**Showroom robot arm: product brief**

**Who needs it, and why**
Tile makers want a full-size industrial robot in their showrooms that picks up sample panels and presents them to visitors. We build such exhibits to order, one customer at a time. This one is a white six-axis robot arm with a suction tool, on a round platform.

**What it must do**
- Handle panels from 300 × 300 mm, up to 20 kg, with the centre of mass up to 40 mm from the gripped face.
- Reach at least 2.8 m from the base axis to the wrist centre, and turn ±180°.
- Joint speeds, base to flange: 120, 90, 100, 140, 130 and 220°/s.
- Hold a panel still at any reach for as long as a visitor looks at it.
- Grip with at least 1.5 times the force that normal moves need, in any attitude.

**Safety**
- If power or air fails, arm and panel stay where they are.
- A runaway of the base, shoulder or elbow joint is stopped without help from the controller.
- A gate or scanner keeps visitors off the platform.

**Site and interfaces**
- Dry, heated room with a concrete floor.
- Platform at most 2.4 m across; parked height at most 2.4 m.
- Mass with stand at most 1,600 kg.
- Supply 400 V, 9 kW; air at 6 bar. The control cabinet stands apart, and its leads arrive in a floor duct.
- Tool flange to ISO 9409-1-50-4-M6.
- No cable or hose shows on the arm.
- Floor fixings are hidden, but can be checked with the robot in place.

**Volume and cost**
- 12 a year.
- Build cost at most €110,000 without cabinet; tooling for the whole design at most €15,000.

## Design

## What 20 kg at three metres asks

The cups' lips lie 250 mm from the wrist centre, so the panel's centre lies at 290 mm. Level, it loads the bend axis with 20 × 9.81 × 0.29 = 57 N m. Head and tool, about 5 kg at 0.15 m, add 7.

With a panel, the controller limits acceleration to 7.5 m/s². The panel then pulls 20 × (9.81 + 7.5) = 346 N, and the bend axis needs about 113 N m.

At full stretch the arm and its load pull on the shoulder with about 4,000 N m. This is an estimate from part masses, to be tested.

## Choices that set the layout

| Question | Chosen | Rejected, and why |
|---|---|---|
| Links | Welded plate, seats cut after welding | Castings: patterns and core boxes for turret, lower arm and elbow block would use up the tooling money at 12 a year |
| Shoulder balance | Spring cylinder | Counterweight: 2,700 N m at 0.6 m needs 460 kg, which takes the robot to about 1,760 kg. No balance: 4,000 of 4,500 N m goes into holding still |
| Large joints | Hollow reducers and motors | Solid shafts: the harness would loop outside |
| Base stop | Toothed ring dragged against a stop | Fixed stop: the Ø45 striker at radius 188 alone costs 14° of the full turn |

The lower arm is 1,250 mm between centres. The wrist centre lies 1,675 along and 305 above the elbow. With the lower arm 76° forward, the wrist stands 205 + 1,213 + 1,702 = 3,120 mm ahead of the base axis and 181 to the side: a reach of 3.13 m. Parked, the lower arm leans 64° back with the forearm level, and the elbow block tops out at 2,102 mm.

## Balancing the shoulder

Three nested springs, 23 N/mm together, are squeezed by 127 to 441 mm and pull 3 to 10 kN on a crank of 295 mm. They are slackest with the arm upright. At full forward lean, 10 kN × 0.27 m gives 2,700 N m. Over the whole range the drive should be left with about 1,500 N m at most (estimate, to be tested).

The crank pin steps from Ø50 to Ø25 at the rod eye. There, 10 kN at 13 mm gives 85 MPa in bending. The notch of its 2 mm fillet raises that to about 160, where 42CrMo4 lasts at 320 under a swinging load.

## Six drives

The three large joints share one drive. That makes 36 sets a year, equal but for through holes in the elbow's output, instead of three kinds of 12, which serves the cost aim.

| Axis | Needs, N m | Rated / peak, N m | Source |
|---|---|---|---|
| 1 base | about 4,000 to accelerate, rotor included (estimate) | 4,500 / 9,000 | 32 N m × 171 × 0.85 = 4,650 |
| 2 shoulder | 1,500 to hold | 4,500 / 9,000 | same |
| 3 elbow | about 1,100 to hold | 4,500 / 9,000 | same |
| 4 roll | 64, or 113 moving | 170 / 400 | 2.7 × 100 × 0.65 = 175 |
| 5 bend | 64, or 113 moving | 75 / 120 | reducer limits: 75 mean, 123 peak |
| 6 flange | 10, panel held 50 off centre | 20 / 37 | reducer limits; the motor would give 0.6 × 100 × 0.65 = 39 |

The large reducers are rated at 4,900 N m, with 12,250 peak, and carry the joints on their own bearings. Every motor has a spring-applied brake. On the large joints, 40 N m × 171 = 6,800 N m holds the arm without power.

## Stopping a runaway

At the base, the ring pushes a steel tube, Ø30 with a 4 mm wall. Peak torque puts 9,000 / 0.18 = 50 kN on it, and it yields at 327 mm² × 235 = 77 kN. In a runaway it folds and is replaced. The shoulder meets polyurethane buffers: 58 kN on 60 × 45 mm is 22 MPa. The elbow has a Ø36 pin running in an arc.

## Forearm and wrist

The forearm is a Ø170 × 4 tube; 20 kg at the wrist centre bends its free length by about 0.13 mm. Inside it, a Ø70 × 3 tube carries the roll torque: 400 N m gives 20 MPa. A disc coupling takes up its tilt, and a 150 × 190 bearing in the collar carries its front.

The bend motor lies in the black hub behind the neck. A shaft and a 2:1 bevel pair drive the flat 160:1 reducer. On the bend axis itself, the motor would push the wrist's side from 79 to about 116 mm off the forearm's line.

Twelve Ø45 cups span 189 mm, so the smallest panel covers them all. At 80% vacuum they pull 17,400 mm² × 0.081 = 1,410 N, and with friction 0.5 they hold 705 N on edge.

## Pieces, materials and processes

| Family | Material | Process, and what it asks |
|---|---|---|
| Stand, plinth | S235; drum 304 | Cut, rolled, bent, welded |
| Turret, lower arm | S355; cheek edge and conduit S235; crank pin 42CrMo4 | Cut and welded; 2 mm a side left on reducer seats |
| Elbow block | S235; elbow plate and thread bosses S355 | Cut, rolled and welded; seats cut before the tube goes on |
| Forearm tube, collar | S355 | Sawn, turned to size, welded on a mandrel, as the long tube stays off the mill |
| Flare, motor can | DC01 | Spun |
| Balancer head, piston | 6061 | Turned |
| Motor housings and shafts | 6061; C45 | Turned; the shafts' bearing seats ground |
| Neck, head bracket | 6061 | Milled from block |
| Hood, drive and neck covers | ASA | Printed, so no moulds |
| Deck | Plywood, 5052 edging | Routed, rolled |

Reducers, frameless motors, brakes, encoders, bearings, bevel gears, couplings, cups and ejector are bought.

## Hiding the harness

The harness hangs in a loop in the stand's column, which takes the base's twist. It rises through the base drive, runs through cheek and shoulder, lies in a conduit in the lower arm, and enters the elbow block. Tubes of 56 mm bore keep it off the turning shafts; the bundle is about 40 × 25 mm. Thinner lines go on through the roll tube and the hollow bend axis.

## Assembly and service

1. Anchor the stand, then bolt down the plinth.
2. Lower in the base ring with its drive, then add stop and turret.
3. Bolt on the lower arm, then forearm and balancer. The rod is pinned with the arm upright, where the springs pull only 3 kN.
4. Fit wrist and tool, draw in the harness and close the covers.

The deck's two halves slide out, and a socket then reaches all eight anchors from above. The shoulder and elbow motors have their own screws, so they come off with the joint still bolted. Each takes its brake along, though, and the arm could then drop or spring up. So with the robot parked and switched off, a locking pin from its tool kit first joins the lower arm to the cheek or to the elbow plate. At the shoulder, the springs alone turn with 8 kN × 0.293 m = 2,350 N m, which puts 9.9 kN on a pin 238 mm out; over the 62 mm from cheek to arm, that bends Ø30 with 230 MPa. At the elbow, 1,100 N m put 5.8 kN on a pin 191 mm out, and over 5 mm bend Ø10 with 290 MPa. Both pins are of 42CrMo4, hardened and tempered to yield at 650 MPa or more. If a dead motor has stopped the robot in another pose, the holes don't meet: a hoist and straps must then hold the arm against dropping and springing up before that motor comes off. The base motor comes out only with the turntable lifted.

## Check against the brief

| Target | Verdict |
|---|---|
| 20 kg, centre at 40 mm | Holding: met, bend axis 64 of 75 N m. Moving: 113 of 120 peak before the panel's own inertia is counted. A 400 mm square panel adds 20 × 0.4² / 12 × 7.5 / 0.29 = 7, which uses up the rest: missed with larger ones of 20 kg, for which the controller needs a lower limit at the bend, to be set and tested |
| Panels from 300 mm | Met: cups span 189 mm |
| Reach 2.8 m, ±180° | Met: 3.13 m, ±180° |
| Joint speeds | To be tested. The bend motor needs 6,930 of its 7,500 rpm. With a panel at full reach, the acceleration limit holds the base to about 85°/s and the shoulder to 87: missed there. The base's full speed would ask 15 m/s², but level, so that with its weight the panel would pull 20 × √(9.81² + 15²) = 358 N, little more than the 346 above. The shoulder's would ask 8.0 m/s² at 3.24 m, or 356 N at most. Either the buyer agrees to both slower speeds, or the limit is raised for both and tested: the bend axis would then need 113 × 358 / 346 = 117 of its 120 N m, before any speeding up or braking |
| Holding still | Met on rated torque; motor temperature to be tested |
| Grip 1.5 times | Met by calculation: 705 / 346 = 2.0 on edge, and 705 / (1.12 × 346) = 1.8 at the worst tilt, where pull and slip add up. An emergency stop leaves about 1.4 there (estimate) |
| Power or air failure | The brakes hold: 6,800 N m at the large joints, and 0.6 × 320 = 192 against 64 at the bend. The check valve holds the panel only until the 0.3 l of vacuum leaks away; leakage to be tested, and if a panel can drop, a vacuum reservoir must be added |
| Runaway | Stops on all three joints, sized for peak torque. At full speed the base misses: with the drive still pushing, its tube must fold at 3.7 kJ / 0.05 m + 50 = 124 kN on average, but it folds at 75 to 130, so it has to be longer. The energy at shoulder and elbow is still to be worked out; then all three are to be tested |
| Gate or scanner | Missed: it is not in this design, as it belongs to the site and acts on the cabinet's stop circuit. Guarding the platform alone is too little, as the panel's centre reaches 3.4 m from the base axis: the guarded area must take in that, the panel's overhang and how far a visitor walks before the arm stands still, which costs showroom floor. That walk has to be worked out from the stopping time, once it is measured |
| Platform, parked height | Met: 2.17 m, 2.10 m |
| Mass 1,600 kg | Met: about 1,400 kg, estimated |
| 400 V, 9 kW | To be tested: the base at rated torque and full speed alone asks 9.4 kW at the joint, and 9.4 / 0.85 = 11.1 of its motor, so the controller holds the base to 6 kW at the joint, or 6 / 0.85 = 7.1 of its motor, and shares the rest of the 9 among the losses and the other joints. The 4,000 N m that the base needs to accelerate then last up to 86°/s, and 2,870 are left at full speed, which costs acceleration there. While the base draws its 7.1, the shoulder can't turn at full speed against 1,500 N m, as that asks 1,500 × 1.57 = 2.4 kW at the joint, and 2.4 / 0.85 = 2.8 of its motor: it then has to go slower |
| Air at 6 bar, floor duct | Met: the air coupling is rated for 10 bar, and the leads rise through a Ø90 way in the deck |
| ISO flange | Met: Ø63, pilot 31.5, four M6 on Ø50 |
| Hidden cables | Met on the arm: a rubber sleeve covers the 5 mm where the back-up cells' lead would show between their socket and the cheek. The cabinet's leads cross a short stretch of deck to the plinth |
| Hidden, checkable fixings | Met: the deck covers all eight, and the head plate has a Ø46 hole for the socket over each |
| Dry room, concrete floor | Paint and blackening suit the room. The pull on the M20 anchors has to be worked out for a stop at full reach, and each buyer asked for the slab's thickness and strength |
| Cost | Not costed, neither build nor tooling: both need quotes, with spinning chucks, welding jigs and fixtures counted in. Welded links, shared drives and printed covers serve it |

Two more weak spots have to be mended. Roll, bend and flange have only the controller's limits, and the tool can touch the black hub in the last 4° at each end of the bend: its range must be cut by those, and end at hard stops. With two cups uncovered, the ejector does not reach the 80% at which its switch releases a lift: every taught grip must cover all twelve, or the ejector must be larger.

Further points are still open, and the model below doesn't have them either: a longer tube for the base stop, the energy at the stops of shoulder and elbow, the bend's lower limit for large panels, the pull on the anchors, the cost, the speeds of base and shoulder with a panel at full reach, and the guarded area at each site. No robot may go out before all these points are settled and the tests above are passed.

design.py (build123d, millimetres) builds the pieces and their assembly, and ends with product, the parts list, where each made piece names the folder of its shop programs. Its other words: bodies: what moves as one, the first standing still; joins: how the copies of a body hold; joints: a tree, each at 0 in the pose drawn; flexible: thin and springy; stops: copies that meet at the end of a range; loops: pins that close a linkage; couples: gears, screws, belts and cables; followers: pushed along until they touch; springs: their two ends; cables: drawn only; order: each copy with the way it comes from, and how far; show: about six seconds of the product at work; stands: false if it is held, hung or bolted down; mounted: what a wall, door or bench holds; pushed: stays until it is moved on; yearly: how many are made in a year; spec: the ratings, loads, sizes and flows of such a product; drives: what moves each axis; tools: tool points with their payload; unit: two parts of one bought reducer or screw. Part 1 of 6:

FILE: design.py
"""Six-axis showroom robot with a spring balancer and a suction tool, on its round stand."""

import functools
import math
from collections import namedtuple
from types import SimpleNamespace

from build123d import *


def polar(radius, angle, about=(0, 0)):
    return about[0] + radius * math.cos(math.radians(angle)), about[1] + radius * math.sin(math.radians(angle))


# ---------------------------------------------------------------- sizes
SLIP = 0.05  # off a spigot that slides in, or a seat that is glued
TIGHT = 0.04  # on a shaft that is pressed in
SEAT = 0.01  # on a journal under a ball bearing (k5)
PLAY = 0.02  # off a shaft under a keyed hub
WELD_GAP = 0.4  # round a piece that is welded into a cut hole
WELD_STOCK = 2  # a side, left on each reducer's seat, which is cut to size after welding
EDGE_BREAK = 0.5  # at 45 degrees, on the cut edges of plates that lie open to the hand
GAUGE_D, MARK_D = 8, 3  # mastering: in the pose as drawn, a pin enters two holes on each of A1 to A4, and a forked gauge two marks on A5 and on A6

# Stand
STAND_OFFSET, STAND_ANGLE = 330, -31  # from the stand's centre to axis 1
DRUM_D, DRUM_T = 1080, 4
FLOOR_T, ANCHOR_CIRCLE, SPANNER_HOLE_D = 12, 990, 46
ANCHOR_ANGLES = (50, 90, 135, 180, 220, 250, 285, 315)  # all beside the plinth: with the deck slid out, a socket reaches each from above
HEAD_PLATE_D, HEAD_PLATE_T, MANHOLE_D = 1300, 15, 440
COLUMN_D, COLUMN_T = 390, 6
DECK_D, BOARD_T, EDGING_T, DECK_SCREW_CIRCLE = 2170, 24, 2, 1200
SEAT_TOP, SEAT_RING_T = 350, 50  # the ring stands 2 above the boards, so the plinth bears on steel alone
LEAD_WAY_X, LEAD_WAY_D = -300, 90  # the cabinet's leads come up from a floor duct through both manholes and the deck
DECK_UNDER = SEAT_TOP - SEAT_RING_T
DRUM_H = DECK_UNDER - HEAD_PLATE_T
SEAT_RING_D, SEAT_RING_BORE = 510, 330
# M16 threads take swivel hoist rings: three in the stand's head plate, two in the cheek and one in the far ear for the whole robot (in the pose as drawn)
# or the turret, and two in the lower arm. The bare plinth is lifted by its flange's threads, the forearm by those of its block
LIFT_THREAD, EAR_LIFT, ARM_LIFTS = 16, (250, 965), (300, 950)

# Plinth
PLINTH_HALF, PLINTH_TOP, PLINTH_T, PLINTH_SKIN, PLINTH_FLOOR_T = 268, 566, 10, 8, 20
PLINTH_INNER = PLINTH_HALF - PLINTH_T
TOE_X, TOE_TOP, NOSE_X, NOSE_HALF = -620, 423, -380, 85
HEEL_X, TAIL_X, TAIL_KNEE = 458, 546, 465
BEAM_X, BEAM_W, BEAM_H, BEAM_T, BEAM_L = 492, 170, 70, 5, 530
FLANGE_D, FLANGE_T, FLANGE_BORE = 660, 30, 344
RING_RECESS = 2  # milled after welding
RING_UNDER = PLINTH_TOP + FLANGE_T - RING_RECESS
BULKHEAD_X = 270
PANEL_Z, PANEL_W, PANEL_H, PANEL_RIM, PANEL_T = 460, 400, 170, 20, 6
TONGUE_W, RISER_Y, WELL_Z = 90, 130, 60  # from a bush in a tongue of the floor, the harness hangs in a loop down the column

# Turntable and turret
RING_D, RING_TOP, RING_CIRCLE, RING_BORE = 496, 673, 380, 346
TURRET_D, TURRET_TOP, TURRET_T, SKIRT_T, SKIRT_H = 440, 750, 30, 5, 75
FOOT_X0, FOOT_X1, FOOT_Y, FOOT_T = -330, 368, -240, 25
FOOT_TOP = TURRET_TOP + FOOT_T
CHEEK_Y0, CHEEK_Y1, CHEEK_T, CHEEK_EDGE_T, CHEEK_R = -165, -95, 8, 6, 120
CHEEK_MID = (CHEEK_Y0 + CHEEK_Y1) / 2
CHEEK_HEEL, CHEEK_KNEE, CHEEK_EAR, EAR_R, CHEEK_STEP, CHEEK_BROW = 296, (259, 913), (551, 1154), 54, (66, 1167), 43
RIB_T, RIB_HALF, RIB_TOE = 40, 115, [(42, FOOT_TOP), (23, 842), (-90, 892)]
SHOULDER = (-205, 1120)
HUB_D, HUB_BORE, HUB_FLANGE_T, HUB_WINDOW_D, HUB_WINDOW_ANGLE = 220, 204, 28, 50, -45
HUB_COVER_D, HUB_COVER_H, HUB_COVER_LAP = 240, 45, 20
CAP_D, CAP_H, CAP_SPIGOT, CAP_WINDOW_D, CAP_WINDOW_Z = 66, 48, 58, 32, 23
KNOB_D, KNOB_H, KNOB_ANGLE, CELL_KNOB_H = 52, 34, 32, 20
CELL_CAN, CELL_CAN_D, CELL_CAN_H, CELL_SOCKET_H = (103, -203), 72, 156, 30
HOOD_HALF, HOOD_H, HOOD_FOOT_T, PRINT_WALL = 35, 72, 4.8, 3
OUTRIGGER_X0, OUTRIGGER_X1, OUTRIGGER_Y, OUTRIGGER_T, FAR_EAR_T = -70, 130, 125, 40, 20
OUTRIGGER_TOP = TURRET_TOP + OUTRIGGER_T
# The plinth's eight screws stand in four pairs on the ring screws' circle, each under a hole through flange, base ring and stop segment. They are put in through the far
# side's window. With the lower arm upright, A1 turns the turret's key hole over each of the sixteen, so the robot is bolted down and re-torqued whole
KEY_HOLE_D, KEY_HOLE_ANGLE, PLINTH_SPREAD, A1_GAUGE_ANGLE = 22, 90, 13, 135
# The A1 stop: past half a turn the turret's striker drags a toothed ring against one of two crush tubes, at 183 degrees. A tube stands the drive's peak (50 kN; it yields at 77).
# In a run-away it folds by 50 at 75 to 130 kN, takes the 3.7 kJ of arm and rotor at full speed, and is renewed; the key hole shows its state. At 130 kN the striker
# bends with 150 MPa, the ring with 210, and the pin behind the tube shears with 200, friction taking the rest
DRAG_ANGLE, DRAG_RING_D, DRAG_RING_T, DRAG_TOOTH, DRAG_RELIEF = 45, 324, 50, 16, 5  # the tooth's place and width in degrees
STRIKER_R, STRIKER_D, STRIKER_SPIGOT_D, STRIKER_GAP = 188, 45, 40, 3  # it passes over segment and tubes
SEGMENT_D, SEGMENT_BORE, SEGMENT_T, DRAG_PIN_D, DRAG_PIN_L, DRAG_PIN_AT = 424, 332, 30, 25, 40, (160, 99)
CRUSH_R, CRUSH_D, CRUSH_T, CRUSH_L, CRUSH_FLOOR = 180, 30, 4, 80, 6
OUTRIGGER_BOLTS, OUTRIGGER_DOWELS = [(-40, 150), (60, 150), (-40, 190), (60, 190)], [(-58, 170), (100, 165)]

# Lower arm
ARM_L, ARM_ANGLE, ARM_DISC_D, ARM_Y0, ARM_Y1, ARM_T, RIM_T = 1250, 26, 400, -40, 85, 6, 5
ELBOW = polar(ARM_L, ARM_ANGLE, SHOULDER)
BEAM_SKEW, BEAM_OVER, BEAM_UNDER = 1.4, 128, 88  # the beam rises a little more than the line of centres
BEAM_ANGLE = ARM_ANGLE + BEAM_SKEW
BEAM_ELBOW = polar(ARM_L, -BEAM_SKEW)
ARM_INSIDE = ARM_Y1 - ARM_Y0 - 2 * ARM_T
ARM_HUB_D, ARM_HUB_RELIEF, DRIVE_Y, FORMERS = 360, 326, 75, (420, 830)
DUCT_AT, DUCT_D, DUCT_H, DUCT_R, CONDUIT_T, CONDUIT_L = 222, 70, 265, 46, 2, 650
# The A2 and A3 stops bear the drives' peak of 9000 N m: 58 kN on the shoulder's buffers (22 MPa), 66 kN on the elbow's pin (150 MPa in bending).
# After a run-away at speed, buffer or pin is unscrewed and renewed, with the arm left on its reducers.
STOP_PAST = 3
POST_ANGLE, POST_SPREAD, POST_T, LUG_INNER, LUG_W, LUG_L, PAD_W, PAD_L = -17, 36, 50, 125, 60, 50, 45, 50  # A2
STOP_R, STOP_PIN_D, STOP_SEAT_D, STOP_FLANGE_D, STOP_FLANGE_T, STOP_CIRCLE, STOP_PLATE_T, BUFFER_D, BUFFER_H = 137, 36, 50, 84, 8, 68, 8, 48, 12  # A3
BUSH_T, BUSH_SQUEEZE, BUSH_SLIT = 12, 2, 0.4  # the rubber bushes that grip the harness

# Balancer
PIVOT, PIVOT_SQUARE, PIVOT_OFFSET = (399, 1085), 26, 54
BARREL_ANGLE, BARREL_Y, BARREL_D, BARREL_T = 20, 112, 350, 4
COLLAR_FRONT, COLLAR_REAR, COLLAR_D, COLLAR_RING_T = -246, -131, 400, 25  # along the barrel, from its pivot
CONE_START, BARREL_END, CONE_END_D, CONE_SKIRT, END_COVER_D, END_COVER_H, END_DISH_D, END_DISH_H = 337, 402, 235, 15, 130, 10, 60, 5
CRANK, CRANK_EAR_R, CRANK_PIN_D, EYE_BORE, EYE_W, EYE_SPACER, EYE_FILLET = 295, 42, 50, 25, 20, 3, 2
SADDLE_HALF, SADDLE_W, SADDLE_T, TRUNNION_D, TRUNNION_BODY, FAR_PIN_D = 201, 80, 60, 30, 56, 40
TRUNNION_PLAY, BARREL_FLOAT = 0.3, 3  # for saddles welded in a jig; the barrel slides on its pins until it is in line with the crank
ROD_D, ROD_L, ROD_SETBACK, GUIDE_D, GUIDE_L, BUSH_L = 40, 568, 55, 56, 200, 40
HEAD_FLOOR, SPRING_STEP, SPRING_FREE = 25, 6, 660
# Three nested springs, wound right, left and right from peeled bar, shot-peened and preset. Over the whole range of A2 each swings by 340 MPa at most, up to 480, and keeps 50 from solid
OUTER_SPRING = SimpleNamespace(outer=332, wire=20, coils=5.25)
MIDDLE_SPRING = SimpleNamespace(outer=280, wire=17, coils=6.5)
INNER_SPRING = SimpleNamespace(outer=234, wire=15, coils=8)
SPRINGS = {"Outer spring": OUTER_SPRING, "Middle spring": MIDDLE_SPRING, "Inner spring": INNER_SPRING}  # each stands a step nearer to the head than the one round it
BARREL_ORIGIN = polar(PIVOT_OFFSET, BARREL_ANGLE - 90, PIVOT)
_along, _across = (Vector(*SHOULDER) - Vector(*BARREL_ORIGIN)).rotate(Axis.Z, -BARREL_ANGLE).to_tuple()[:2]
EYE_AT = _along + math.sqrt(CRANK**2 - _across**2)  # where the barrel's axis cuts the crank's circle
CRANK_PIN = polar(EYE_AT, BARREL_ANGLE, BARREL_ORIGIN)
CRANK_ANGLE = math.degrees(math.atan2(CRANK_PIN[1] - SHOULDER[1], CRANK_PIN[0] - SHOULDER[0]))
PISTON_AT = EYE_AT + ROD_SETBACK + ROD_L + SPRING_STEP
SPRING_SEAT = COLLAR_FRONT + HEAD_FLOOR + 2 * SPRING_STEP
SPRING_FITTED = PISTON_AT - SPRING_SEAT
FAR_EAR_Y = BARREL_Y + SADDLE_HALF + BARREL_FLOAT + 3

# Forearm, from the elbow's axis
ELBOW_Y, ELBOW_T = -62, 20
BLOCK_FRONT, BLOCK_REAR, BLOCK_HALF, BLOCK_UNDER, BLOCK_TOP, BLOCK_R = -220, -35, 119, -82, 434, 70
BLOCK_T, BLOCK_REAR_T, BLOCK_FLOOR_T = 6, 12, 4
FOREARM_Y, FOREARM_RISE, FOREARM_L = ELBOW_Y - BLOCK_HALF, 305, 1675
LUG_X, LUG_R, LUG_SLOPE = -2, 20, 30
PLUGS, PLUG_HOLE_D, PLUG_BOSS_D, PLUG_BOSS_L = [(-171, 346), (-92, 346), (-40, -54)], 27, 36, 32
HATCH_Z, HATCH_W, HATCH_H, HATCH_RIM = 55, 200, 250, 18
TUBE_D, TUBE_T = 170, 4
FLARE_L, FLARE_CONE, FLARE_D, FLARE_T = 165, 105, 232, 3
NOSE_D, NOSE_L, NOSE_FACE = 236, 80, 232  # the collar; its face from the wrist centre
TUBE_L = FOREARM_L + BLOCK_FRONT + BLOCK_T - NOSE_FACE - NOSE_L  # it passes through the block's front wall
CAN_D, CAN_L, CAN_T, CAN_PASS = 228, 175, 2, 93

# Wrist, from its centre
DISC_D, DISC_T, NECK_L, NECK_HALF, NECK_WALL, NECK_CORNER = 224, 37, 192, 27, 6, 11
ROLL_BEARING = (150, 190, 20)  # 61830
# This bearing holds the wrist along A4, 750 N at most either way: the inner ring between a shoulder and a circlip, the outer between a shoulder and a retainer that nips it
COLLAR_SEAT, COLLAR_SHOULDER, COLLAR_NIP, RETAINER_D, RETAINER_T, RETAINER_CIRCLE = 6, 180, 0.1, 220, 4, 204
CLIP_GROOVE, CLIP_T, CLIP_W = (147, 2.65), 2.5, 4.1  # flat wire circlip SW 150
ROLL_HUB_L, ROLL_HUB_FLOOR, ROLL_POCKET_D, ROLL_CIRCLE = 125, 40, 110, 130
ROLL_TUBE_D, ROLL_TUBE_T, ROLL_FRONT_L, ROLL_STUB_L = 70, 3, 25, 60
# A disc coupling takes the tilt of the roll tube. Its hub is clamped last, where the tube's keyed stub comes to lie (3 either way), so the discs carry no thrust
ROLL_COUPLING_D, ROLL_COUPLING_L, ROLL_FLANGE_T, ROLL_CLAMP_L, ROLL_CLAMP_R, ROLL_STUB_IN = 112, 68, 10, 40, 45, 36
KNUCKLE_D, KNUCKLE_Y0, KNUCKLE_Y1, NECK_FLOOR, NECK_Y1, NECK_STEP, NECK_END_T = 91, -15, 18, 25, 49, 65, 26
PINION_Y, BEVEL_MODULE, PINION_TEETH, WHEEL_TEETH, BEVEL_FACE = 38, 1, 18, 36, 6
PINION_BLOCK_X, PINION_BLOCK_L, PINION_SHAFT_D, PINION_BAR, PINION_GUARD, NECK_CABLE_Y, NECK_CABLE_D = 24, 44, 8, 10, (14, 1), -10, 24
GASKET_T, GASKET_SQUEEZE, GEAR_LID_T, NECK_COVER_H, LOOP_R, LOOP_EXIT = 1, 0.2, 4, 25, 33, -13  # the lid shuts the bevels' grease room; above it the A6 lines lie in a loop
# The wrist plug lies on the gear lid, right under the neck's cover. Its free half passes the holes in hub and neck, the pinion's guard and the lid's slot
WRIST_PLUG, WRIST_PLUG_X, WRIST_PLUG_EAR, LEAD_SLOT, LEAD_SLOT_X = (44, 12, 21), 64, 2.5, (40, 14), 136
HEAD_W, HEAD_R, COVER_T, SLEEVE_T, SLEEVE_TOP, SLEEVE_L, HEAD_SPIGOT, TIE_SQUARE = 70, 6, 3, 3, -62, 95, 18, 54
HEAD_CHANNEL, HEAD_POCKET_D, HEAD_PILOT = 12, 58, 11
HEAD_ROOT_R, ROOF_R = 4, 20  # the load bends the bracket where its roof leaves the strap: a fillet lies in that root, and runs round the roof's two rounded ridges
A6_Z = -142
TOOL_FLANGE_D, TOOL_FLANGE_T, TOOL_PILOT_D, TOOL_CIRCLE = 63, 13, 31.5, 50  # ISO 9409-1-50-4-M6
TOOL_D, TOOL_H, TOOL_BORE, TOOL_LID_T, TOOL_FLOOR = 236, 50, 229, 3, 6
LID_BOSS_D, LID_BOSS, MANIFOLD_D, MANIFOLD_T, MANIFOLD_BOSS_D, GALLERY_W, GALLERY_H, GALLERY_FORK = 72, 18, 174, 7, 64, 6, 4, 14
CUP_D, CUP_LIP_BORE, CUP_H, CUP_PITCH, CUP_ROWS = 45, 43, 32, 48, (2, 4, 4, 2)
BOARD_W, BOARD_H, PCB_T, BOARD_HOLES, SPACER_H = 110, 120, 1.6, (100, 110), 10

# The main harness: where each cable lies across the bundle, and its diameter
BUNDLE = {"A2": (-14, -7, 12), "A3": (0, -7, 12), "wrist": (14, -7, 11), "bus": (12, 7, 10), "air": (-8, 7, 8), "cells": (2, 7, 4), "earth": (-17, 7, 4.5)}
ELBOW_ROW = {"wrist": -1, "bus": 10.5, "air": -11.5}  # the three that go on into the forearm lie one above the other

# Ranges, from the pose as it stands: lower arm 64 back, forearm level, head 90 down. The controller keeps to them, and keeps
# the tool off the deck and off the roll hub, which it meets in the last 4 degrees at each end of A5. A1, A2 and A3 have hard stops, just past their ranges.
A1_RANGE, A2_RANGE, A3_RANGE, A4_RANGE, A5_RANGE, A6_RANGE = [-180, 180], [0, 140], [-10, 164], [-200, 200], [-35, 215], [-360, 360]
PAYLOAD_KG = 20

# Reducers: z = 0 is the face that takes the motor, and the output looks toward -z. A flanged case is screwed to its link by itself, and carries the motor on
# screws of their own. The cycloidal units have a grease inlet and outlet; the strain wave units are greased for life
CYCLOID = SimpleNamespace(
    ratio=171, face=-100, front=-85, body=284, flange=340, flange_t=30, spigot=10, back=10, cord=3, carrier=250, pilot=120, pilot_depth=8,
    cam=110, cam_front=-70, case_bolts=(16, 12, 312), output_bolts=(12, 16, 170), output_thread=26, guard=(60, 1.85),
    pipe=60.3, case_sink=0, output_sink=20, motor_bolts=(8, 8, 312, 0), case_dowel=22.5, output_dowel=97, ports=(2, 10, 252, 90))
CASE_DOWEL, OUTPUT_DOWEL = (12, 40, 14, 11.92), (10, 20, 10, 9.92)  # diamond pins: shank, length, length pressed in, head
RING_DIAMOND, OUTRIGGER_DIAMOND = (12, 30, 14, 11.92), (12, 60, OUTRIGGER_T, 11.92)  # each is paired with a round dowel of its size
WRIST_DIAMOND = (6.01, 12, 7, 5.97)  # shank n6: one clocks the neck about its round dowel, one the tool about the flange's rim
PINION_DIAMOND = (4, 12, 6, 3.98)  # it clocks the pinion block about its round dowel
# The elbow's screws pass through the reducer's grease room. Their heads bear on steel: at 100 kN each they hold 15000 N m by friction.
ELBOW_O_RING, ELBOW_O_RING_DEPTH = (19, 2), 1.5  # one round each screw, sunk in the elbow's boss
WAVE_32 = SimpleNamespace(
    ratio=100, face=-46, front=-40, body=122, flange=150, flange_t=14, spigot=5, back=5, cord=2, carrier=100, pilot=38, pilot_depth=4,
    cam=80, cam_front=-22, case_bolts=(8, 6, 136, 0), output_bolts=(8, 8, 55), output_thread=13, guard=(25, 1.55),
    pipe=26.9, case_sink=6.5, motor_bolts=(4, 6, 136, 22.5))
WAVE_25 = SimpleNamespace(
    ratio=160, face=-37, front=-35, body=85, back=-1, carrier=62, pilot=34, pilot_depth=11.5,
    cam=36, cam_front=-23, case_bolts=(8, 4, 76), output_bolts=(6, 5, 48), output_thread=9, guard=(16, 1), guard_seal=(16, 22, 3), shaft=22, bore=17)
WAVE_17 = SimpleNamespace(
    ratio=100, face=-26, front=-24, body=62, flange_t=9, back=-3, carrier=46, pilot=14, pilot_depth=2,
    cam=24, cam_front=-15, case_bolts=(4, 3, 54, 0), output_bolts=(6, 4, 22), output_thread=7, guard=(6, 0.5))


def motor(**sizes):
    """A frameless motor with its brake and encoder: the stations along its shaft follow from the parts' lengths."""
    m = SimpleNamespace(**sizes)
    m.shaft, m.race, m.width = m.bearing
    m.shoulder, m.lip = m.shaft + 0.25 * (m.race - m.shaft), m.race - 0.25 * (m.race - m.shaft)
    m.spring_z = m.bearing_z - m.spring[1]
    m.stator_z = m.bearing_z + m.width + m.room
    m.rotor_z = m.stator_z + (m.stator_l - m.stack) / 2
    m.length = m.stator_z + m.stator_l + 1.5 * m.room
    m.brake_z = m.length + m.shield_t
    m.rim_z, m.encoder_z = m.brake_z + m.room / 2, m.brake_z + m.brake_l
    m.end = m.encoder_z + m.encoder_h
    m.keys = (m.nose + m.tube_seal[2] + 1 + m.key[2] / 2, m.brake_z + m.brake_l / 2)
    return m


# Motors: a bolt pattern is (count, thread, circle, first angle), a key (width, height, length, depth in the shaft), a seal (bore, outside, width),
# a wave spring (bore, working height, strip, waves), a socket (hole or thread, pitch, width, height, radius). The tube seal, in the shaft's nose, runs on the guard tube.
# The rear bearing stands on the shield's shoulder, and the wave spring at the front one pushes it there, as the hanging A1 rotor's 68 N do
MAIN = motor(
    name="Main", gear=CYCLOID, bearing=(80, 100, 10), bore=64, nose=-31, bearing_z=28, room=4, body=220, flange_t=20, seal=(80, 100, 10), tube_seal=(60, 70, 7), spring=(91, 2.8, 0.8, 6),
    stator=200, stator_l=72, rotor=140, rotor_bore=90, stack=50, shield_t=16, brake=146, brake_l=32, disc=120, ring=100, ring_bore=78, encoder_h=14,
    shield_bolts=(6, 5, 210), brake_bolts=(3, 6, 132), encoder_bolt=4, key=(12, 8, 28, 5), socket=(14, 0, 40, 40, 92), edge=1)
ROLL = motor(
    name="Roll", gear=WAVE_32, bearing=(35, 47, 7), bore=27, nose=-18, bearing_z=17, room=3, body=106, flange_t=12, seal=(35, 47, 7), tube_seal=(25, 32, 4), spring=(40, 2, 0.5, 4),
    stator=90, stator_l=41, rotor=56, rotor_bore=42, stack=25, shield_t=12, brake=66, brake_l=22, disc=50, ring=46, ring_bore=33, encoder_h=8,
    shield_bolts=(4, 4, 98), brake_bolts=(3, 4, 58), encoder_bolt=2.5, key=(5, 5, 14, 2.5), socket=(8, 1, 11, 14, 39.5), edge=0.5)
WRIST = motor(
    name="Wrist", gear=WAVE_17, bearing=(15, 24, 5), bore=8, nose=-13, bearing_z=6, room=2, body=62, flange_t=0, seal=(15, 23, 3), tube_seal=(6, 10, 2), spring=(21, 1.6, 0.25, 3),
    stator=50, stator_l=29, rotor=30, rotor_bore=19, stack=20, shield_t=8, brake=35, brake_l=15, disc=24, ring=22, ring_bore=13, encoder_h=5,
    shield_bolts=(4, 2.5, 56), brake_bolts=(3, 2.5, 29.5), encoder_bolt=2, key=(3, 3, 6, 1.8), socket=(6, 0.75, 7, 8, 21.5), edge=0.3)

# Metric screws: thread -> pitch, clearance hole, head of ISO 4762, counterbore, key
METRIC = {2: (0.4, 2.4, 3.8, 4.4, 1.5), 2.5: (0.45, 2.9, 4.5, 5, 2), 3: (0.5, 3.4, 5.5, 6, 2.5), 4: (0.7, 4.5, 7, 8, 3), 5: (0.8, 5.5, 8.5, 9.5, 4),
          6: (1, 6.6, 10, 11, 5), 8: (1.25, 9, 13, 14, 6), 10: (1.5, 11, 16, 18, 8), 12: (1.75, 13.5, 18, 20, 10), 16: (2, 17.5, 24, 26, 14),
          20: (2.5, 22, 30, 33, 17), 24: (3, 26, 36, 40, 19)}
SUNK = 2.24  # head of ISO 10642, in diameters
UP, DOWN = (0, 0, 1), (0, 0, -1)


# ---------------------------------------------------------------- outlines and holes
class Bevel(float):
    """A corner that is chamfered by so much."""


class Round(float):
    """A corner that is rounded to this radius."""


Run = namedtuple("Run", "a b centre sweep", defaults=(None, 0))  # a straight, or an arc of so many degrees


def runs(points, closed=True):
    """Straights and arcs through corner points (x, y) or (x, y, Bevel or Round)."""
    spots, corners = [Vector(*p[:2]) for p in points], []
    for k, (p, spot) in enumerate(zip(points, spots)):
        if len(p) < 3 or not p[2]:
            corners.append(Run(spot, spot))
            continue
        before, after = (spot - spots[k - 1]).normalized(), (spots[(k + 1) % len(spots)] - spot).normalized()
        turn = math.atan2(before.cross(after).Z, before.dot(after))
        if isinstance(p[2], Bevel):
            corners.append(Run(spot - before * p[2], spot + after * p[2]))
        else:
            back = p[2] * math.tan(abs(turn) / 2)
            start = spot - before * back
            corners.append(Run(start, spot + after * back, start + Vector(-before.Y, before.X) * math.copysign(p[2], turn), math.degrees(turn)))
    joined = [r for c, n in zip(corners, corners[1:] + corners[:closed]) for r in (c, Run(c.b, n.a))]
    return [r for r in joined if (r.b - r.a).length > 1e-6]


def arc(radius, start, sweep):
    return Run(Vector(*polar(radius, start)), Vector(*polar(radius, start + sweep)), Vector(0, 0), sweep)


def face_of(path):
    edges = [Edge.make_three_point_arc(r.a, r.centre + (r.a - r.centre).rotate(Axis.Z, r.sweep / 2), r.b) if r.sweep else Edge.make_line(r.a, r.b) for r in path]
    face = Face(Wire(edges))
    return face if face.normal_at().Z > 0 else -face


def outline(points):
    return face_of(runs(points))


def left_of(run, spot):
    """The unit normal to the left of a run, at one of its ends."""
    if run.sweep:
        return (run.centre - spot).normalized() * math.copysign(1, run.sweep)
    return Vector(run.a.Y - run.b.Y, run.b.X - run.a.X).normalized()


def band(path, thickness):
    """The edge of a bent sheet: the path and all that lies within the thickness to its left."""
    back = [Run(r.b + left_of(r, r.b) * thickness, r.a + left_of(r, r.a) * thickness, r.centre, -r.sweep) for r in reversed(path)]
    return face_of([*path, Run(path[-1].b, back[0].a), *back, Run(back[-1].b, path[0].a)])


def turned(*corners, edge=0.5):
    """The half section of a round piece from its corners (diameter, z). Sharp outer corners get a lead-in chamfer."""
    points = [(c[0] / 2, *c[1:]) for c in corners]
    if sum(a[0] * b[1] - b[0] * a[1] for a, b in zip(points, points[1:] + points[:1])) < 0:
        points.reverse()
    broken = []
    for a, p, b in zip(points[-1:] + points, points, points[1:] + points[:1]):
        before, after = Vector(p[0] - a[0], p[1] - a[1]), Vector(b[0] - p[0], b[1] - p[1])
        room = min(before.length, after.length)
        sharp = len(p) == 2 and p[0] > 0 and room >= 0.8 and before.normalized().cross(after.normalized()).Z > 0.9
        broken.append((*p, Bevel(min(edge, round(room / 3, 1)))) if sharp else p)
    return runs(broken)


def sleeve(outer, inner, z0, z1, edge=0.3):
    return turned((inner, z0), (outer, z0), (outer, z1), (inner, z1), edge=edge)


def section(path):
    return Plane.XZ * face_of(path)


def circle_of(count, diameter, z=0, start=None, about=(0, 0)):
    """Points on a bolt circle; without a start angle they straddle the x axis."""
    start = 180 / count if start is None else start
    return [(*polar(diameter / 2, start + 360 * k / count, about), z) for k in range(count)]


def corners_of(width, height, z=0, about=(0, 0)):
    return [(about[0] + x * width / 2, about[1] + y * height / 2, z) for x, y in ((1, 1), (-1, 1), (-1, -1), (1, -1))]


Drilling = namedtuple("Drilling", "at along d depth through tap pitch thread ream counter sink flat", defaults=(False, 0, 0, 0, False, None, 0, False))


def drilled(spots, along, d, depth, through=True, **more):
    return [Drilling(Vector(s), Vector(along), d, depth, through, **more) for s in spots]


def cleared(spots, along, size, depth, counter=0, sunk=False):
    """Clearance holes for a screw, with a counterbore of that depth or a countersink."""
    return drilled(spots, along, METRIC[size][1], depth, counter=(METRIC[size][3], counter) if counter else None, sink=SUNK * size if sunk else 0)


def tapped(spots, along, size, thread, through=False, pitch=None):
    pitch = pitch or METRIC[size][0]
    return drilled(spots, along, round(size - pitch + 0.001, 2 if size < 3 else 1), thread + 3 * pitch * (not through), through, tap=size, pitch=pitch, thread=thread)


def reamed(spots, along, d, depth, through=False):
    return drilled(spots, along, d, depth, through, ream=True)


def fixture_holes(spots, along, depth):
    """For the screws that hold a piece on the mill, with their heads under the face that is cut."""
    return drilled(spots, along, 16, 10, False) + cleared(spots, along, 6, depth)


def radial(angles, diameter, z):
    """(spots, way in) for holes that point at the axis."""
    return [([(*polar(diameter / 2, a), z)], (*polar(-1, a), 0)) for a in angles]


def drill(holes):
    """Cuts the holes from the piece that is being built. Threads are plain, at their major diameter."""
    tools = []
    for h in holes:
        steps = [h.counter] if h.counter else []
        steps += [(h.tap, h.thread)] if h.tap else []
        steps += [(h.d, h.depth)] if h.depth > h.thread else []
        points, top = [(0, -0.5)], -0.5
        if h.sink:
            points, top = [(0, -0.5), (h.sink / 2 + 0.5, -0.5)], (h.sink - h.d) / 2
        for d, depth in steps:
            points, top = [*points, (d / 2, top), (d / 2, depth)], depth
        points.append((0, top + 0.3 * h.d * (not h.through and not h.flat)))
        tools.append(Plane(h.at, z_dir=h.along).location * Solid.revolve(Plane.XZ * outline(points), 360, Axis.Z))
    add(tools, mode=Mode.SUBTRACT)


def threads_in(holes):
    return [{"male": False, "d": h.tap, "pitch": h.pitch, "from": list(h.at), "to": list(h.at + h.along * h.thread)} for h in holes if h.tap]


def round_piece(profile, holes=()):
    with BuildPart() as piece:
        revolve(section(profile), Axis.Z)
        if holes:
            drill(holes)
    return piece.part


def break_edges(plate, *sides, only=None):
    """Chamfers the plate that is being built, on the faces that look those ways: its outline, or only the edges that pass a test."""
    faces = [plate.faces().sort_by(Axis((0, 0, 0), side))[-1] for side in sides]
    chamfer([edge for face in faces for edge in (face.edges().filter_by(only) if only else face.outer_wire().edges())], EDGE_BREAK)


def break_rims(shell):
    """Chamfers both outer edges of the rolled strip that is being built."""
    chamfer(shell.edges().filter_by(GeomType.CIRCLE).group_by(SortBy.RADIUS)[-1], EDGE_BREAK)


def flat_piece(shape, thickness, holes=(), broken=()):
    with BuildPart() as piece:
        extrude(shape, thickness, dir=UP)
        if broken:
            break_edges(piece, *broken)
        if holes:
            drill(holes)
    return piece.part


def rolled_piece(outer, thickness, length):
    with BuildPart() as piece:
        with BuildSketch():
            Circle(outer / 2)
            Circle(outer / 2 - thickness, mode=Mode.SUBTRACT)
        extrude(amount=length)
    return piece.part


def cut_holes(spots, diameter):
    """Round holes in the sketch that is being drawn."""
    with Locations(*(s[:2] for s in spots)):
        Circle(diameter / 2, mode=Mode.SUBTRACT)


def disc(diameter, z, about=(0, 0)):
    return Face(Wire.make_circle(diameter / 2, Plane((*about, z))))


def sink(floors, way):
    """Pockets in the piece that is being built: each is open from its floor that way."""
    for floor in floors:
        extrude(floor, 200, dir=way, mode=Mode.SUBTRACT)


def plain_plate(length, width, thickness):
    with BuildPart() as piece:
        with BuildSketch():
            Rectangle(length, width, align=(Align.MIN, Align.CENTER))
        extrude(amount=thickness)
    return piece.part


def toward(a, b, by):
    """The point so far from a on the way to b."""
    return (Vector(*a[:2]) + (Vector(*b[:2]) - Vector(*a[:2])).normalized() * by).to_tuple()[:2]


def teardrop(big, small, distance):
    """The hull of a circle at the origin and a smaller one on the x axis."""
    lean = math.degrees(math.acos((big - small) / distance))
    end = Vector(distance, 0)
    back, tip = arc(big, lean, 360 - 2 * lean), Run(Vector(*polar(small, -lean)) + end, Vector(*polar(small, lean)) + end, end, 2 * lean)
    return face_of([back, Run(back.b, tip.a), tip, Run(tip.b, back.a)])


# ---------------------------------------------------------------- stand (x points at axis 1)
DECK_SCREWS, ANCHORS = circle_of(8, DECK_SCREW_CIRCLE), [polar(ANCHOR_CIRCLE / 2, angle) for angle in ANCHOR_ANGLES]
PLINTH_BOLTS = [polar(RING_CIRCLE / 2, DRAG_ANGLE + 90 * k + side * PLINTH_SPREAD) for k in range(4) for side in (-1, 1)]  # from axis 1
HEAD_PLATE_HOLES = drilled(DECK_SCREWS, UP, 6.6, HEAD_PLATE_T, sink=12) + tapped(circle_of(3, DECK_SCREW_CIRCLE, HEAD_PLATE_T), DOWN, LIFT_THREAD, HEAD_PLATE_T, through=True)
SEAT_RING_HOLES = tapped([(*p, SEAT_RING_T) for p in PLINTH_BOLTS], DOWN, 20, 34)
DRUM_PATH = [arc(DRUM_D / 2, -90, 180)]
EDGING_PATH = [arc(DECK_D / 2, -45, 90)]  # two lengths on each half of the deck
UNDER_BOARD_HOLES = drilled([(x, y, BOARD_T) for x, y, _ in DECK_SCREWS if y > 0], DOWN, 4, BOARD_T)


def make_floor_plate():
    with BuildPart() as plate:
        with BuildSketch():
            Circle((DRUM_D - WELD_GAP) / 2 - DRUM_T)
            cut_holes(ANCHORS, METRIC[20][1])
            cut_holes([(-MANHOLE_D / 2 + 40, 0)], MANHOLE_D)
        extrude(amount=FLOOR_T)
    return plate.part


def make_column():
    return rolled_piece(COLUMN_D, COLUMN_T, DRUM_H - FLOOR_T)


def make_drum_half():
    return flat_piece(band(DRUM_PATH, DRUM_T), DRUM_H)


def make_head_plate():
    with BuildPart() as plate:
        with BuildSketch():
            Circle(HEAD_PLATE_D / 2)
            cut_holes([(-MANHOLE_D / 2, 0)], MANHOLE_D)
            cut_holes([(STAND_OFFSET, 0)], COLUMN_D - 60)
            cut_holes(ANCHORS, SPANNER_HOLE_D)
        extrude(amount=HEAD_PLATE_T)
        break_edges(plate, UP, DOWN)
        drill(HEAD_PLATE_HOLES)
    return plate.part


def make_seat_ring():
    with BuildPart() as ring:
        with BuildSketch():
            Circle(SEAT_RING_D / 2)
            Circle(SEAT_RING_BORE / 2, mode=Mode.SUBTRACT)
        extrude(amount=SEAT_RING_T)
        drill(SEAT_RING_HOLES)
    return ring.part


def deck_half():
    with BuildSketch() as half:
        Circle(DECK_D / 2 - EDGING_T)
        Rectangle(DECK_D, DECK_D, align=(Align.CENTER, Align.MAX), mode=Mode.SUBTRACT)  # two halves
        cut_holes([(STAND_OFFSET, 0)], SEAT_RING_D + 6)
        cut_holes([(LEAD_WAY_X, 0)], LEAD_WAY_D)
    return half.sketch


def make_under_board():
    return flat_piece(deck_half(), BOARD_T, UNDER_BOARD_HOLES)


def make_deck_board():
    return flat_piece(deck_half(), BOARD_T)


def make_deck_edging():
    with BuildPart() as edging:
        extrude(band(EDGING_PATH, EDGING_T), 2 * BOARD_T, dir=UP)
        break_rims(edging)
    return edging.part


# ---------------------------------------------------------------- plinth
PLINTH_SIDE = [(TOE_X, SEAT_TOP), (HEEL_X, SEAT_TOP), (TAIL_X, TAIL_KNEE, Round(20)), (TAIL_X, PLINTH_TOP), (NOSE_X, PLINTH_TOP), (NOSE_X, TOE_TOP), (TOE_X, TOE_TOP)]
NOSE_PLAN = [(NOSE_X, PLINTH_HALF), (TOE_X, NOSE_HALF, Round(20)), (TOE_X, -NOSE_HALF, Round(20)), (NOSE_X, -PLINTH_HALF)]
NOSE_PATH = runs([toward(*NOSE_PLAN[:2], 6.2), *NOSE_PLAN[1:3], toward(NOSE_PLAN[3], NOSE_PLAN[2], 6.2)], closed=False)
TAIL_PATH = runs([*PLINTH_SIDE[1:3], (TAIL_X, PLINTH_TOP - PLINTH_T)], closed=False)
PANEL_SCREWS = corners_of(PANEL_W - PANEL_RIM, PANEL_H - PANEL_RIM)
PLINTH_EARTH, PANEL_EARTH, BLOCK_EARTH, HATCH_EARTH = (-215, 32), (-10, -40), (97, -50), (55, -85)  # from the middle of the plate or hatch
FAR_SIDE_HOLES = tapped([(x, PANEL_Z + y, 0) for x, y, *_ in (*PANEL_SCREWS, PLINTH_EARTH)], UP, 5, PLINTH_T, through=True)
RING_DOWEL_ANGLE = 11.25
RING_BOLTS, RING_DOWELS = circle_of(8, RING_CIRCLE), circle_of(2, RING_CIRCLE, start=RING_DOWEL_ANGLE)
FLANGE_SEAT = FLANGE_T - RING_RECESS
FLANGE_HOLES = tapped([(x, y, FLANGE_SEAT) for x, y, _ in RING_BOLTS], DOWN, 16, FLANGE_SEAT, through=True) + reamed([(x, y, FLANGE_SEAT) for x, y, _ in RING_DOWELS], DOWN, 11.98, 15) \
    + drilled([(*p, FLANGE_SEAT) for p in PLINTH_BOLTS], DOWN, KEY_HOLE_D, FLANGE_SEAT)
FLANGE_FIXTURE = circle_of(4, RING_CIRCLE, FLANGE_T, 0)
FLANGE_FIXTURE_HOLES = fixture_holes(FLANGE_FIXTURE, DOWN, FLANGE_T)
HARNESS_BORE = CYCLOID.guard[0] - 2
PLINTH_FLOOR_HOLES = cleared([(*p, 0) for p in PLINTH_BOLTS], UP, 20, PLINTH_FLOOR_T) + drilled([(0, RISER_Y, 0)], UP, HARNESS_BORE, PLINTH_FLOOR_T)


def make_plinth_side():
    return flat_piece(outline(PLINTH_SIDE), PLINTH_T, broken=[UP])


def make_plinth_far_side():
    with BuildPart() as side:
        with BuildSketch():
            add(outline(PLINTH_SIDE))
            with Locations((0, PANEL_Z)):
                RectangleRounded(PANEL_W - 2 * PANEL_RIM, PANEL_H - 2 * PANEL_RIM, 10, mode=Mode.SUBTRACT)
        extrude(amount=PLINTH_T)
        break_edges(side, DOWN)
        drill(FAR_SIDE_HOLES)
    return side.part


def make_plinth_floor():
    with BuildPart() as floor:
        with BuildSketch():
            with Locations((TOE_X + PLINTH_SKIN, 0)):
                Rectangle(HEEL_X - TOE_X - PLINTH_SKIN - 7, 2 * PLINTH_INNER, align=(Align.MIN, Align.CENTER))
            Circle(SEAT_RING_BORE / 2, mode=Mode.SUBTRACT)
            with Locations((0, RISER_Y - TONGUE_W / 2)):
                RectangleRounded(TONGUE_W, SEAT_RING_D / 2 - RISER_Y + TONGUE_W / 2, TONGUE_W / 3, align=(Align.CENTER, Align.MIN))
        extrude(amount=PLINTH_FLOOR_T)
        drill(PLINTH_FLOOR_HOLES)
    return floor.part


def make_plinth_bulkhead():
    return plain_plate(PLINTH_TOP - PLINTH_T - SEAT_TOP - PLINTH_FLOOR_T, 2 * PLINTH_INNER, PLINTH_T)


def make_toe_front():
    return plain_plate(TOE_TOP - PLINTH_SKIN - SEAT_TOP, 2 * PLINTH_INNER, PLINTH_SKIN)


def make_toe_top():
    with BuildPart() as top:
        add(plain_plate(NOSE_X - TOE_X, 2 * PLINTH_INNER, PLINTH_SKIN))
        break_edges(top, UP, only=lambda edge: edge.center().X < 1)  # the front
    return top.part


def make_plinth_nose():
    return flat_piece(band(NOSE_PATH, PLINTH_SKIN), PLINTH_TOP - PLINTH_T - TOE_TOP)


def make_plinth_tail():
    return flat_piece(band(TAIL_PATH, PLINTH_SKIN), 2 * PLINTH_INNER)


def make_plinth_top():
    with BuildPart() as top:
        with BuildSketch():
            add(outline([*NOSE_PLAN, (NOSE_X, -PLINTH_INNER), (TAIL_X, -PLINTH_INNER), (TAIL_X, PLINTH_INNER), (NOSE_X, PLINTH_INNER)]))
            Circle(RING_D / 2 - 4, mode=Mode.SUBTRACT)
        extrude(amount=PLINTH_T)
        break_edges(top, UP, only=lambda edge: abs(edge.center().Y) < PLINTH_INNER - 1 and abs(edge.center().X) > RING_D / 2)  # nose and tail
    return top.part


def flange_plan():
    with BuildSketch() as plan:
        Circle(FLANGE_D / 2)
        Rectangle(FLANGE_D, 2 * PLINTH_HALF, mode=Mode.INTERSECT)
        Circle(FLANGE_BORE / 2, mode=Mode.SUBTRACT)
    return plan.sketch


def ring_seat():
    return disc(RING_D + 2, FLANGE_SEAT)


def make_plinth_flange():
    with BuildPart() as flange:
        extrude(flange_plan(), FLANGE_T, dir=UP)
        break_edges(flange, UP)
        sink([ring_seat()], UP)
        drill(FLANGE_HOLES + FLANGE_FIXTURE_HOLES)
    return flange.part


def box_tube(width, height, wall, radius, length):
    with BuildPart() as tube:
        with BuildSketch():
            RectangleRounded(width, height, radius)
            RectangleRounded(width - 2 * wall, height - 2 * wall, radius - wall, mode=Mode.SUBTRACT)
        extrude(amount=length)
    return tube.part


def make_rear_beam():
    return box_tube(BEAM_W, BEAM_H, BEAM_T, 2 * BEAM_T, BEAM_L)


def make_beam_end():
    with BuildPart() as end:
        with BuildSketch():
            RectangleRounded(BEAM_W, BEAM_H, 2 * BEAM_T)
        extrude(amount=BEAM_T)
    return end.part


# ---------------------------------------------------------------- connector plate and hatch (z points into the robot)
POWER_PLUG, SIGNAL_PLUG, AIR_PLUG, PANEL_TERMINAL, PANEL_BOARD = (-130, 32), (-130, -32), (-60, -30), (-10, 20), (120, 0)
HATCH_TERMINAL, HATCH_BOARD, HATCH_EJECTOR = (0, -50), (20, 38), (-62, 40)
PLUG_BODY, PLUG_SCREWS = (64, 34), (83, 32)  # size 10B of the rectangular heavy-duty connectors
TERMINAL, TERMINAL_SCREWS = (30, 76, 28), 88
EJECTOR, EJECTOR_SCREWS = (22, 80, 45), 92
HATCH_SCREWS = corners_of(HATCH_W - HATCH_RIM, HATCH_H - HATCH_RIM)


def pair_of(pitch, about=(0, 0), z=0):
    return circle_of(2, pitch, z, 90, about)


PANEL_HOLES = tapped([*corners_of(*PLUG_SCREWS, about=POWER_PLUG), *corners_of(*PLUG_SCREWS, about=SIGNAL_PLUG), *circle_of(2, TERMINAL_SCREWS, 0, 0, PANEL_TERMINAL)], UP, 4, PANEL_T, through=True) \
    + tapped(corners_of(*BOARD_HOLES, about=PANEL_BOARD), UP, 3, PANEL_T, through=True) + tapped([(*AIR_PLUG, 0)], UP, 16, PANEL_T, through=True, pitch=1) \
    + tapped([(*PANEL_EARTH, 0)], UP, 5, PANEL_T, through=True)
HATCH_HOLES = tapped([*circle_of(2, TERMINAL_SCREWS, 0, 0, HATCH_TERMINAL), *pair_of(EJECTOR_SCREWS, HATCH_EJECTOR)], UP, 4, PANEL_T, through=True) \
    + tapped(corners_of(*BOARD_HOLES, about=HATCH_BOARD), UP, 3, PANEL_T, through=True) + tapped([(*HATCH_EARTH, 0)], UP, 5, PANEL_T, through=True)


def make_connector_plate():
    with BuildPart() as plate:
        with BuildSketch():
            RectangleRounded(PANEL_W, PANEL_H, 10)
            cut_holes(PANEL_SCREWS, METRIC[5][1])
            with Locations(POWER_PLUG, SIGNAL_PLUG):
                RectangleRounded(PLUG_BODY[0] + 1, PLUG_BODY[1] + 1, 2, mode=Mode.SUBTRACT)
        extrude(amount=PANEL_T)
        break_edges(plate, DOWN)
        drill(PANEL_HOLES)
    return plate.part


def make_block_hatch():
    with BuildPart() as hatch:
        with BuildSketch():
            RectangleRounded(HATCH_W, HATCH_H, 12)
            cut_holes(HATCH_SCREWS, METRIC[5][1])
        extrude(amount=PANEL_T)
        drill(HATCH_HOLES)
    return hatch.part


def make_interface_board():
    with BuildPart() as board:
        with BuildSketch():
            Rectangle(BOARD_W, BOARD_H)
            cut_holes(corners_of(*BOARD_HOLES), 3.2)
        extrude(amount=PCB_T)
    return board.part


def make_base_connector():
    with BuildPart() as plug:
        with BuildSketch():
            RectangleRounded(PLUG_SCREWS[0] + 10, PLUG_SCREWS[1] + 11, 4)
            cut_holes(corners_of(*PLUG_SCREWS), METRIC[4][1])
        extrude(amount=-4)
        with BuildSketch():
            RectangleRounded(*PLUG_BODY, 3)
        extrude(amount=28, both=True)
        with BuildSketch(Plane.XY.offset(-28)):
            RectangleRounded(PLUG_BODY[0] - 6, PLUG_BODY[1] - 6, 2)
            with Locations((PLUG_BODY[0] / 2 - 4, 0)):
                Rectangle(4, 6, mode=Mode.SUBTRACT)  # the key
        extrude(amount=14, mode=Mode.SUBTRACT)
    return plug.part


def eared_box(size, pitch):
    with BuildPart() as unit:
        with BuildSketch():
            RectangleRounded(size[0], size[1], 2)
        extrude(amount=size[2])
        with BuildSketch():
            SlotCenterToCenter(pitch, 10, rotation=90)
            cut_holes(pair_of(pitch), METRIC[4][1])
        extrude(amount=5)
    return unit.part


def make_terminal_block():  # one body for its power, signal and earth terminals
    return eared_box(TERMINAL, TERMINAL_SCREWS)


def make_vacuum_ejector():
    return eared_box(EJECTOR, EJECTOR_SCREWS)


def make_air_coupling():
    return round_piece(turned((6, -32), (14, -32), (14, -10), (22, -10), (22, 0), (16, 0), (16, 6), (13, 6), (13, 20), (6, 20)))


def make_board_spacer():
    return round_piece(sleeve(6, 3.2, 0, SPACER_H))


LUG_T, LUG_REACH, LUG_H, SERRATED_T = 1.5, 10, 10, 1.2


def make_earth_lug():
    with BuildPart() as lug:
        with BuildSketch():
            SlotCenterPoint((LUG_REACH / 2, 0), (0, 0), 10)
            Circle(5.3 / 2, mode=Mode.SUBTRACT)
        extrude(amount=LUG_T)
        with Locations((LUG_REACH, 0)):
            Cylinder(2.8, LUG_H, align=(Align.CENTER, Align.CENTER, Align.MIN))
    return lug.part


def make_earth_washer():  # DIN 6798 A, without its teeth
    return round_piece(sleeve(10, 5.3, 0, SERRATED_T))


def split_bush(bore, cables):
    """A rubber disc with a hole and a slit for each cable (x, y, diameter). Pushed into its bore, it closes on them."""
    with BuildPart() as bush:
        with BuildSketch():
            Circle((bore + BUSH_SQUEEZE) / 2)
            for x, y, d in cables:
                with Locations((x, y)):
                    Circle(d / 2, mode=Mode.SUBTRACT)
                    Rectangle(bore, BUSH_SLIT, math.degrees(math.atan2(y, x)), (Align.MIN, Align.CENTER), Mode.SUBTRACT)
        extrude(amount=BUSH_T)
    return bush.part


def make_turret_bush():
    return split_bush(HARNESS_BORE, BUNDLE.values())


def make_duct_bush():
    return split_bush(DUCT_D, [BUNDLE[name] for name in ("A3", *ELBOW_ROW)])


def make_hub_grommet():
    return round_piece(sleeve(HUB_WINDOW_D + 0.4, HUB_WINDOW_D - 4, 0, 18, edge=0.6))


def make_elbow_bush():
    return split_bush(CAP_SPIGOT, [(0, y, BUNDLE[name][2]) for name, y in ELBOW_ROW.items()])


# ---------------------------------------------------------------- turntable and turret
A1_Z = TURRET_TOP - TURRET_T + CYCLOID.face
RING_H, RING_SEAT = RING_TOP - RING_UNDER, A1_Z + CYCLOID.flange_t - RING_UNDER
A1_ANGLE = -90  # where the drive's x axis points


def bolts(pattern, z=0, start=None):
    return circle_of(pattern[0], pattern[2], z, pattern[3] if len(pattern) > 3 else start)

BASE_RING = turned((RING_BORE, 0), (RING_D, 0), (RING_D, RING_H, Round(4)), (CYCLOID.body, RING_H), (CYCLOID.body, RING_SEAT), (RING_BORE, RING_SEAT), edge=1)
KEY_HOLE, A1_GAUGE = polar(RING_CIRCLE / 2, KEY_HOLE_ANGLE), polar(RING_CIRCLE / 2, A1_GAUGE_ANGLE)
CRUSH_ANGLE = STOP_PAST + math.degrees(math.asin(STRIKER_D / 2 / STRIKER_R)) + DRAG_TOOTH  # from the tooth's place to each tube's mouth
DRAG_TRAVEL = CRUSH_ANGLE - DRAG_TOOTH / 2


def by_crush_tube(side, outward, along, z=0):
    """A point in the stop segment, so far out from axis 1 and so far along a crush tube from its mouth."""
    return Vector(outward, side * along, z).rotate(Axis.Z, side * CRUSH_ANGLE)


def in_segment(spots, z):
    """Those of the base ring's holes that the stop segment covers, as it sees them."""
    seen = [Vector(*p[:2], z).rotate(Axis.Z, -DRAG_ANGLE) for p in spots]
    return [tuple(p) for p in seen if p.X < RING_CIRCLE / 4]


DRAG_PINS = [by_crush_tube(side, *DRAG_PIN_AT).rotate(Axis.Z, DRAG_ANGLE) for side in (-1, 1)]
RING_FIXTURE = circle_of(2, CYCLOID.case_bolts[2], RING_H, 0)  # they hold the base ring on the mill
OPEN_BOLTS = [(x, y, RING_H) for x, y, _ in RING_BOLTS if not in_segment([(x, y)], 0)]  # the tooth passes over these two
SEGMENT_BOLTS, SEGMENT_FIXTURE, M16_SINK = in_segment(RING_BOLTS, SEGMENT_T), in_segment([A1_GAUGE, polar(-RING_CIRCLE / 2, A1_GAUGE_ANGLE)], SEGMENT_T), 16.5
SEGMENT_HOLES = cleared(SEGMENT_BOLTS, DOWN, 16, SEGMENT_T, counter=M16_SINK) + drilled(in_segment(PLINTH_BOLTS, SEGMENT_T), DOWN, KEY_HOLE_D, SEGMENT_T) \
    + drilled([by_crush_tube(side, *DRAG_PIN_AT, SEGMENT_T) for side in (-1, 1)], DOWN, DRAG_PIN_D + 0.5, SEGMENT_T) + drilled(SEGMENT_FIXTURE, DOWN, GAUGE_D + 1, SEGMENT_T) \
    + [h for side in (-1, 1) for h in tapped([by_crush_tube(side, CRUSH_R, CRUSH_L, SEGMENT_T / 2)], by_crush_tube(side, 0, 1), 6, 16)]
CRUSH_TUBE = turned((6.5, 0), (CRUSH_D, 0), (CRUSH_D, CRUSH_L), (CRUSH_D - 2 * CRUSH_T, CRUSH_L), (CRUSH_D - 2 * CRUSH_T, CRUSH_FLOOR), (6.5, CRUSH_FLOOR, Bevel(0)))
BASE_RING_HOLES = tapped(bolts(CYCLOID.case_bolts, RING_H), DOWN, 12, RING_H - RING_SEAT, through=True) + reamed(RING_DOWELS, UP, 12.02, 18) \
    + cleared([(x, y, RING_H) for x, y, _ in RING_BOLTS if in_segment([(x, y)], 0)], DOWN, 16, RING_H) + cleared(OPEN_BOLTS, DOWN, 16, RING_H, counter=M16_SINK) \
    + reamed([(*polar(CYCLOID.case_bolts[2] / 2, A1_ANGLE - CYCLOID.case_dowel), RING_SEAT)], UP, 11.98, 15) \
    + reamed([(p.X, p.Y, RING_H) for p in DRAG_PINS], DOWN, DRAG_PIN_D - 0.02, DRAG_PIN_L / 2 + 1) + reamed([(*A1_GAUGE, RING_H)], DOWN, GAUGE_D, 15) \
    + drilled([(*p, RING_H) for p in PLINTH_BOLTS], DOWN, KEY_HOLE_D, RING_H) + cleared(RING_FIXTURE, DOWN, 6, RING_H - RING_SEAT)
TURRET_PLATE_D, TURRET_LAND_D, TURRET_RELIEF = TURRET_D - 2 * SKIRT_T - WELD_GAP, 212, 1


def pilot_corners(face, way, stock):
    """The pilot that enters a main reducer's output, from its tip to its root; way is where it points."""
    across = CYCLOID.pilot - SLIP + 2 * stock
    return (across, face + 6 * way, Bevel(1 + stock)), (across, face + stock * way)


def turret_plate_profile(stock=0):
    return turned((HARNESS_BORE, -6), *pilot_corners(0, -1, stock), (TURRET_LAND_D, -stock, Bevel(0)), (TURRET_LAND_D, TURRET_RELIEF), (CYCLOID.body - 12, TURRET_RELIEF),
                  (CYCLOID.body - 4, DRAG_RELIEF), (TURRET_PLATE_D, DRAG_RELIEF), (TURRET_PLATE_D, TURRET_T), (HARNESS_BORE, TURRET_T, Round(4)), edge=1)


JACK_SCREWS = [(-119, 0), (119, 0)]  # they push the turret off its pilot
HOOD_SCREWS, TURRET_EARTH = [(x * (HOOD_HALF + 8), 0) for x in (-1, 1)], (-20, -46)
STRIKER_AT, STRIKER_ROOT = polar(-STRIKER_R, DRAG_ANGLE), TURRET_TOP - TURRET_T + DRAG_RELIEF  # it is welded from above, and the foot covers the seam
STRIKER_L, STRIKER_SPIGOT_L = STRIKER_ROOT - RING_TOP - SEGMENT_T - STRIKER_GAP, TURRET_T - DRAG_RELIEF - 3
TURRET_PLATE_HOLES = cleared(bolts(CYCLOID.output_bolts, TURRET_T), DOWN, 16, TURRET_T + WELD_STOCK, counter=M16_SINK) \
    + tapped([(*p, TURRET_T) for p in OUTRIGGER_BOLTS], DOWN, 16, TURRET_T, through=True) + tapped([(*p, TURRET_T) for p in (*HOOD_SCREWS, TURRET_EARTH)], DOWN, 5, 10) \
    + tapped([(*p, TURRET_T) for p in JACK_SCREWS], DOWN, 8, TURRET_T, through=True) + drilled([(*STRIKER_AT, TURRET_T)], DOWN, STRIKER_SPIGOT_D, TURRET_T) \
    + drilled([(*KEY_HOLE, TURRET_T)], DOWN, KEY_HOLE_D, TURRET_T)
TURRET_PIN_HOLES = reamed([(*polar(CYCLOID.output_dowel, A1_ANGLE), 0)], UP, 10.02, 12) + reamed([(*A1_GAUGE, TURRET_T)], DOWN, GAUGE_D, TURRET_T, True) \
    + reamed([(*p, TURRET_T) for p in OUTRIGGER_DOWELS], DOWN, 12.02, TURRET_T, True)
STRIKER = turned((0, -STRIKER_L), (STRIKER_D, -STRIKER_L), (STRIKER_D, 0), (STRIKER_SPIGOT_D - 0.1, 0), (STRIKER_SPIGOT_D - 0.1, STRIKER_SPIGOT_L), (0, STRIKER_SPIGOT_L), edge=0.8)
OUTRIGGER_HOLES = cleared([(*p, 0) for p in OUTRIGGER_BOLTS], UP, 16, OUTRIGGER_T) + reamed([(*p, 0) for p in OUTRIGGER_DOWELS], UP, 11.98, OUTRIGGER_T, True) \
    + drilled([(*KEY_HOLE, 0)], UP, KEY_HOLE_D, OUTRIGGER_T)
FAR_EAR_HOLES = tapped([(*EAR_LIFT, 0)], UP, LIFT_THREAD, FAR_EAR_T, through=True)
FOOT_HOLES = tapped([(*CELL_CAN, FOOT_T)], DOWN, 6, 15)
CHEEK_TOP, CHEEK_FRONT = SHOULDER[1] + CHEEK_R, SHOULDER[0] - CHEEK_R
CHEEK = [(CHEEK_HEEL, FOOT_TOP), (*CHEEK_KNEE, Round(10)), (*CHEEK_EAR, Round(EAR_R)), (*CHEEK_STEP, Round(10)), (CHEEK_BROW, CHEEK_TOP, Round(16)),
         (CHEEK_FRONT, CHEEK_TOP, Round(CHEEK_R)), (CHEEK_FRONT, FOOT_TOP)]
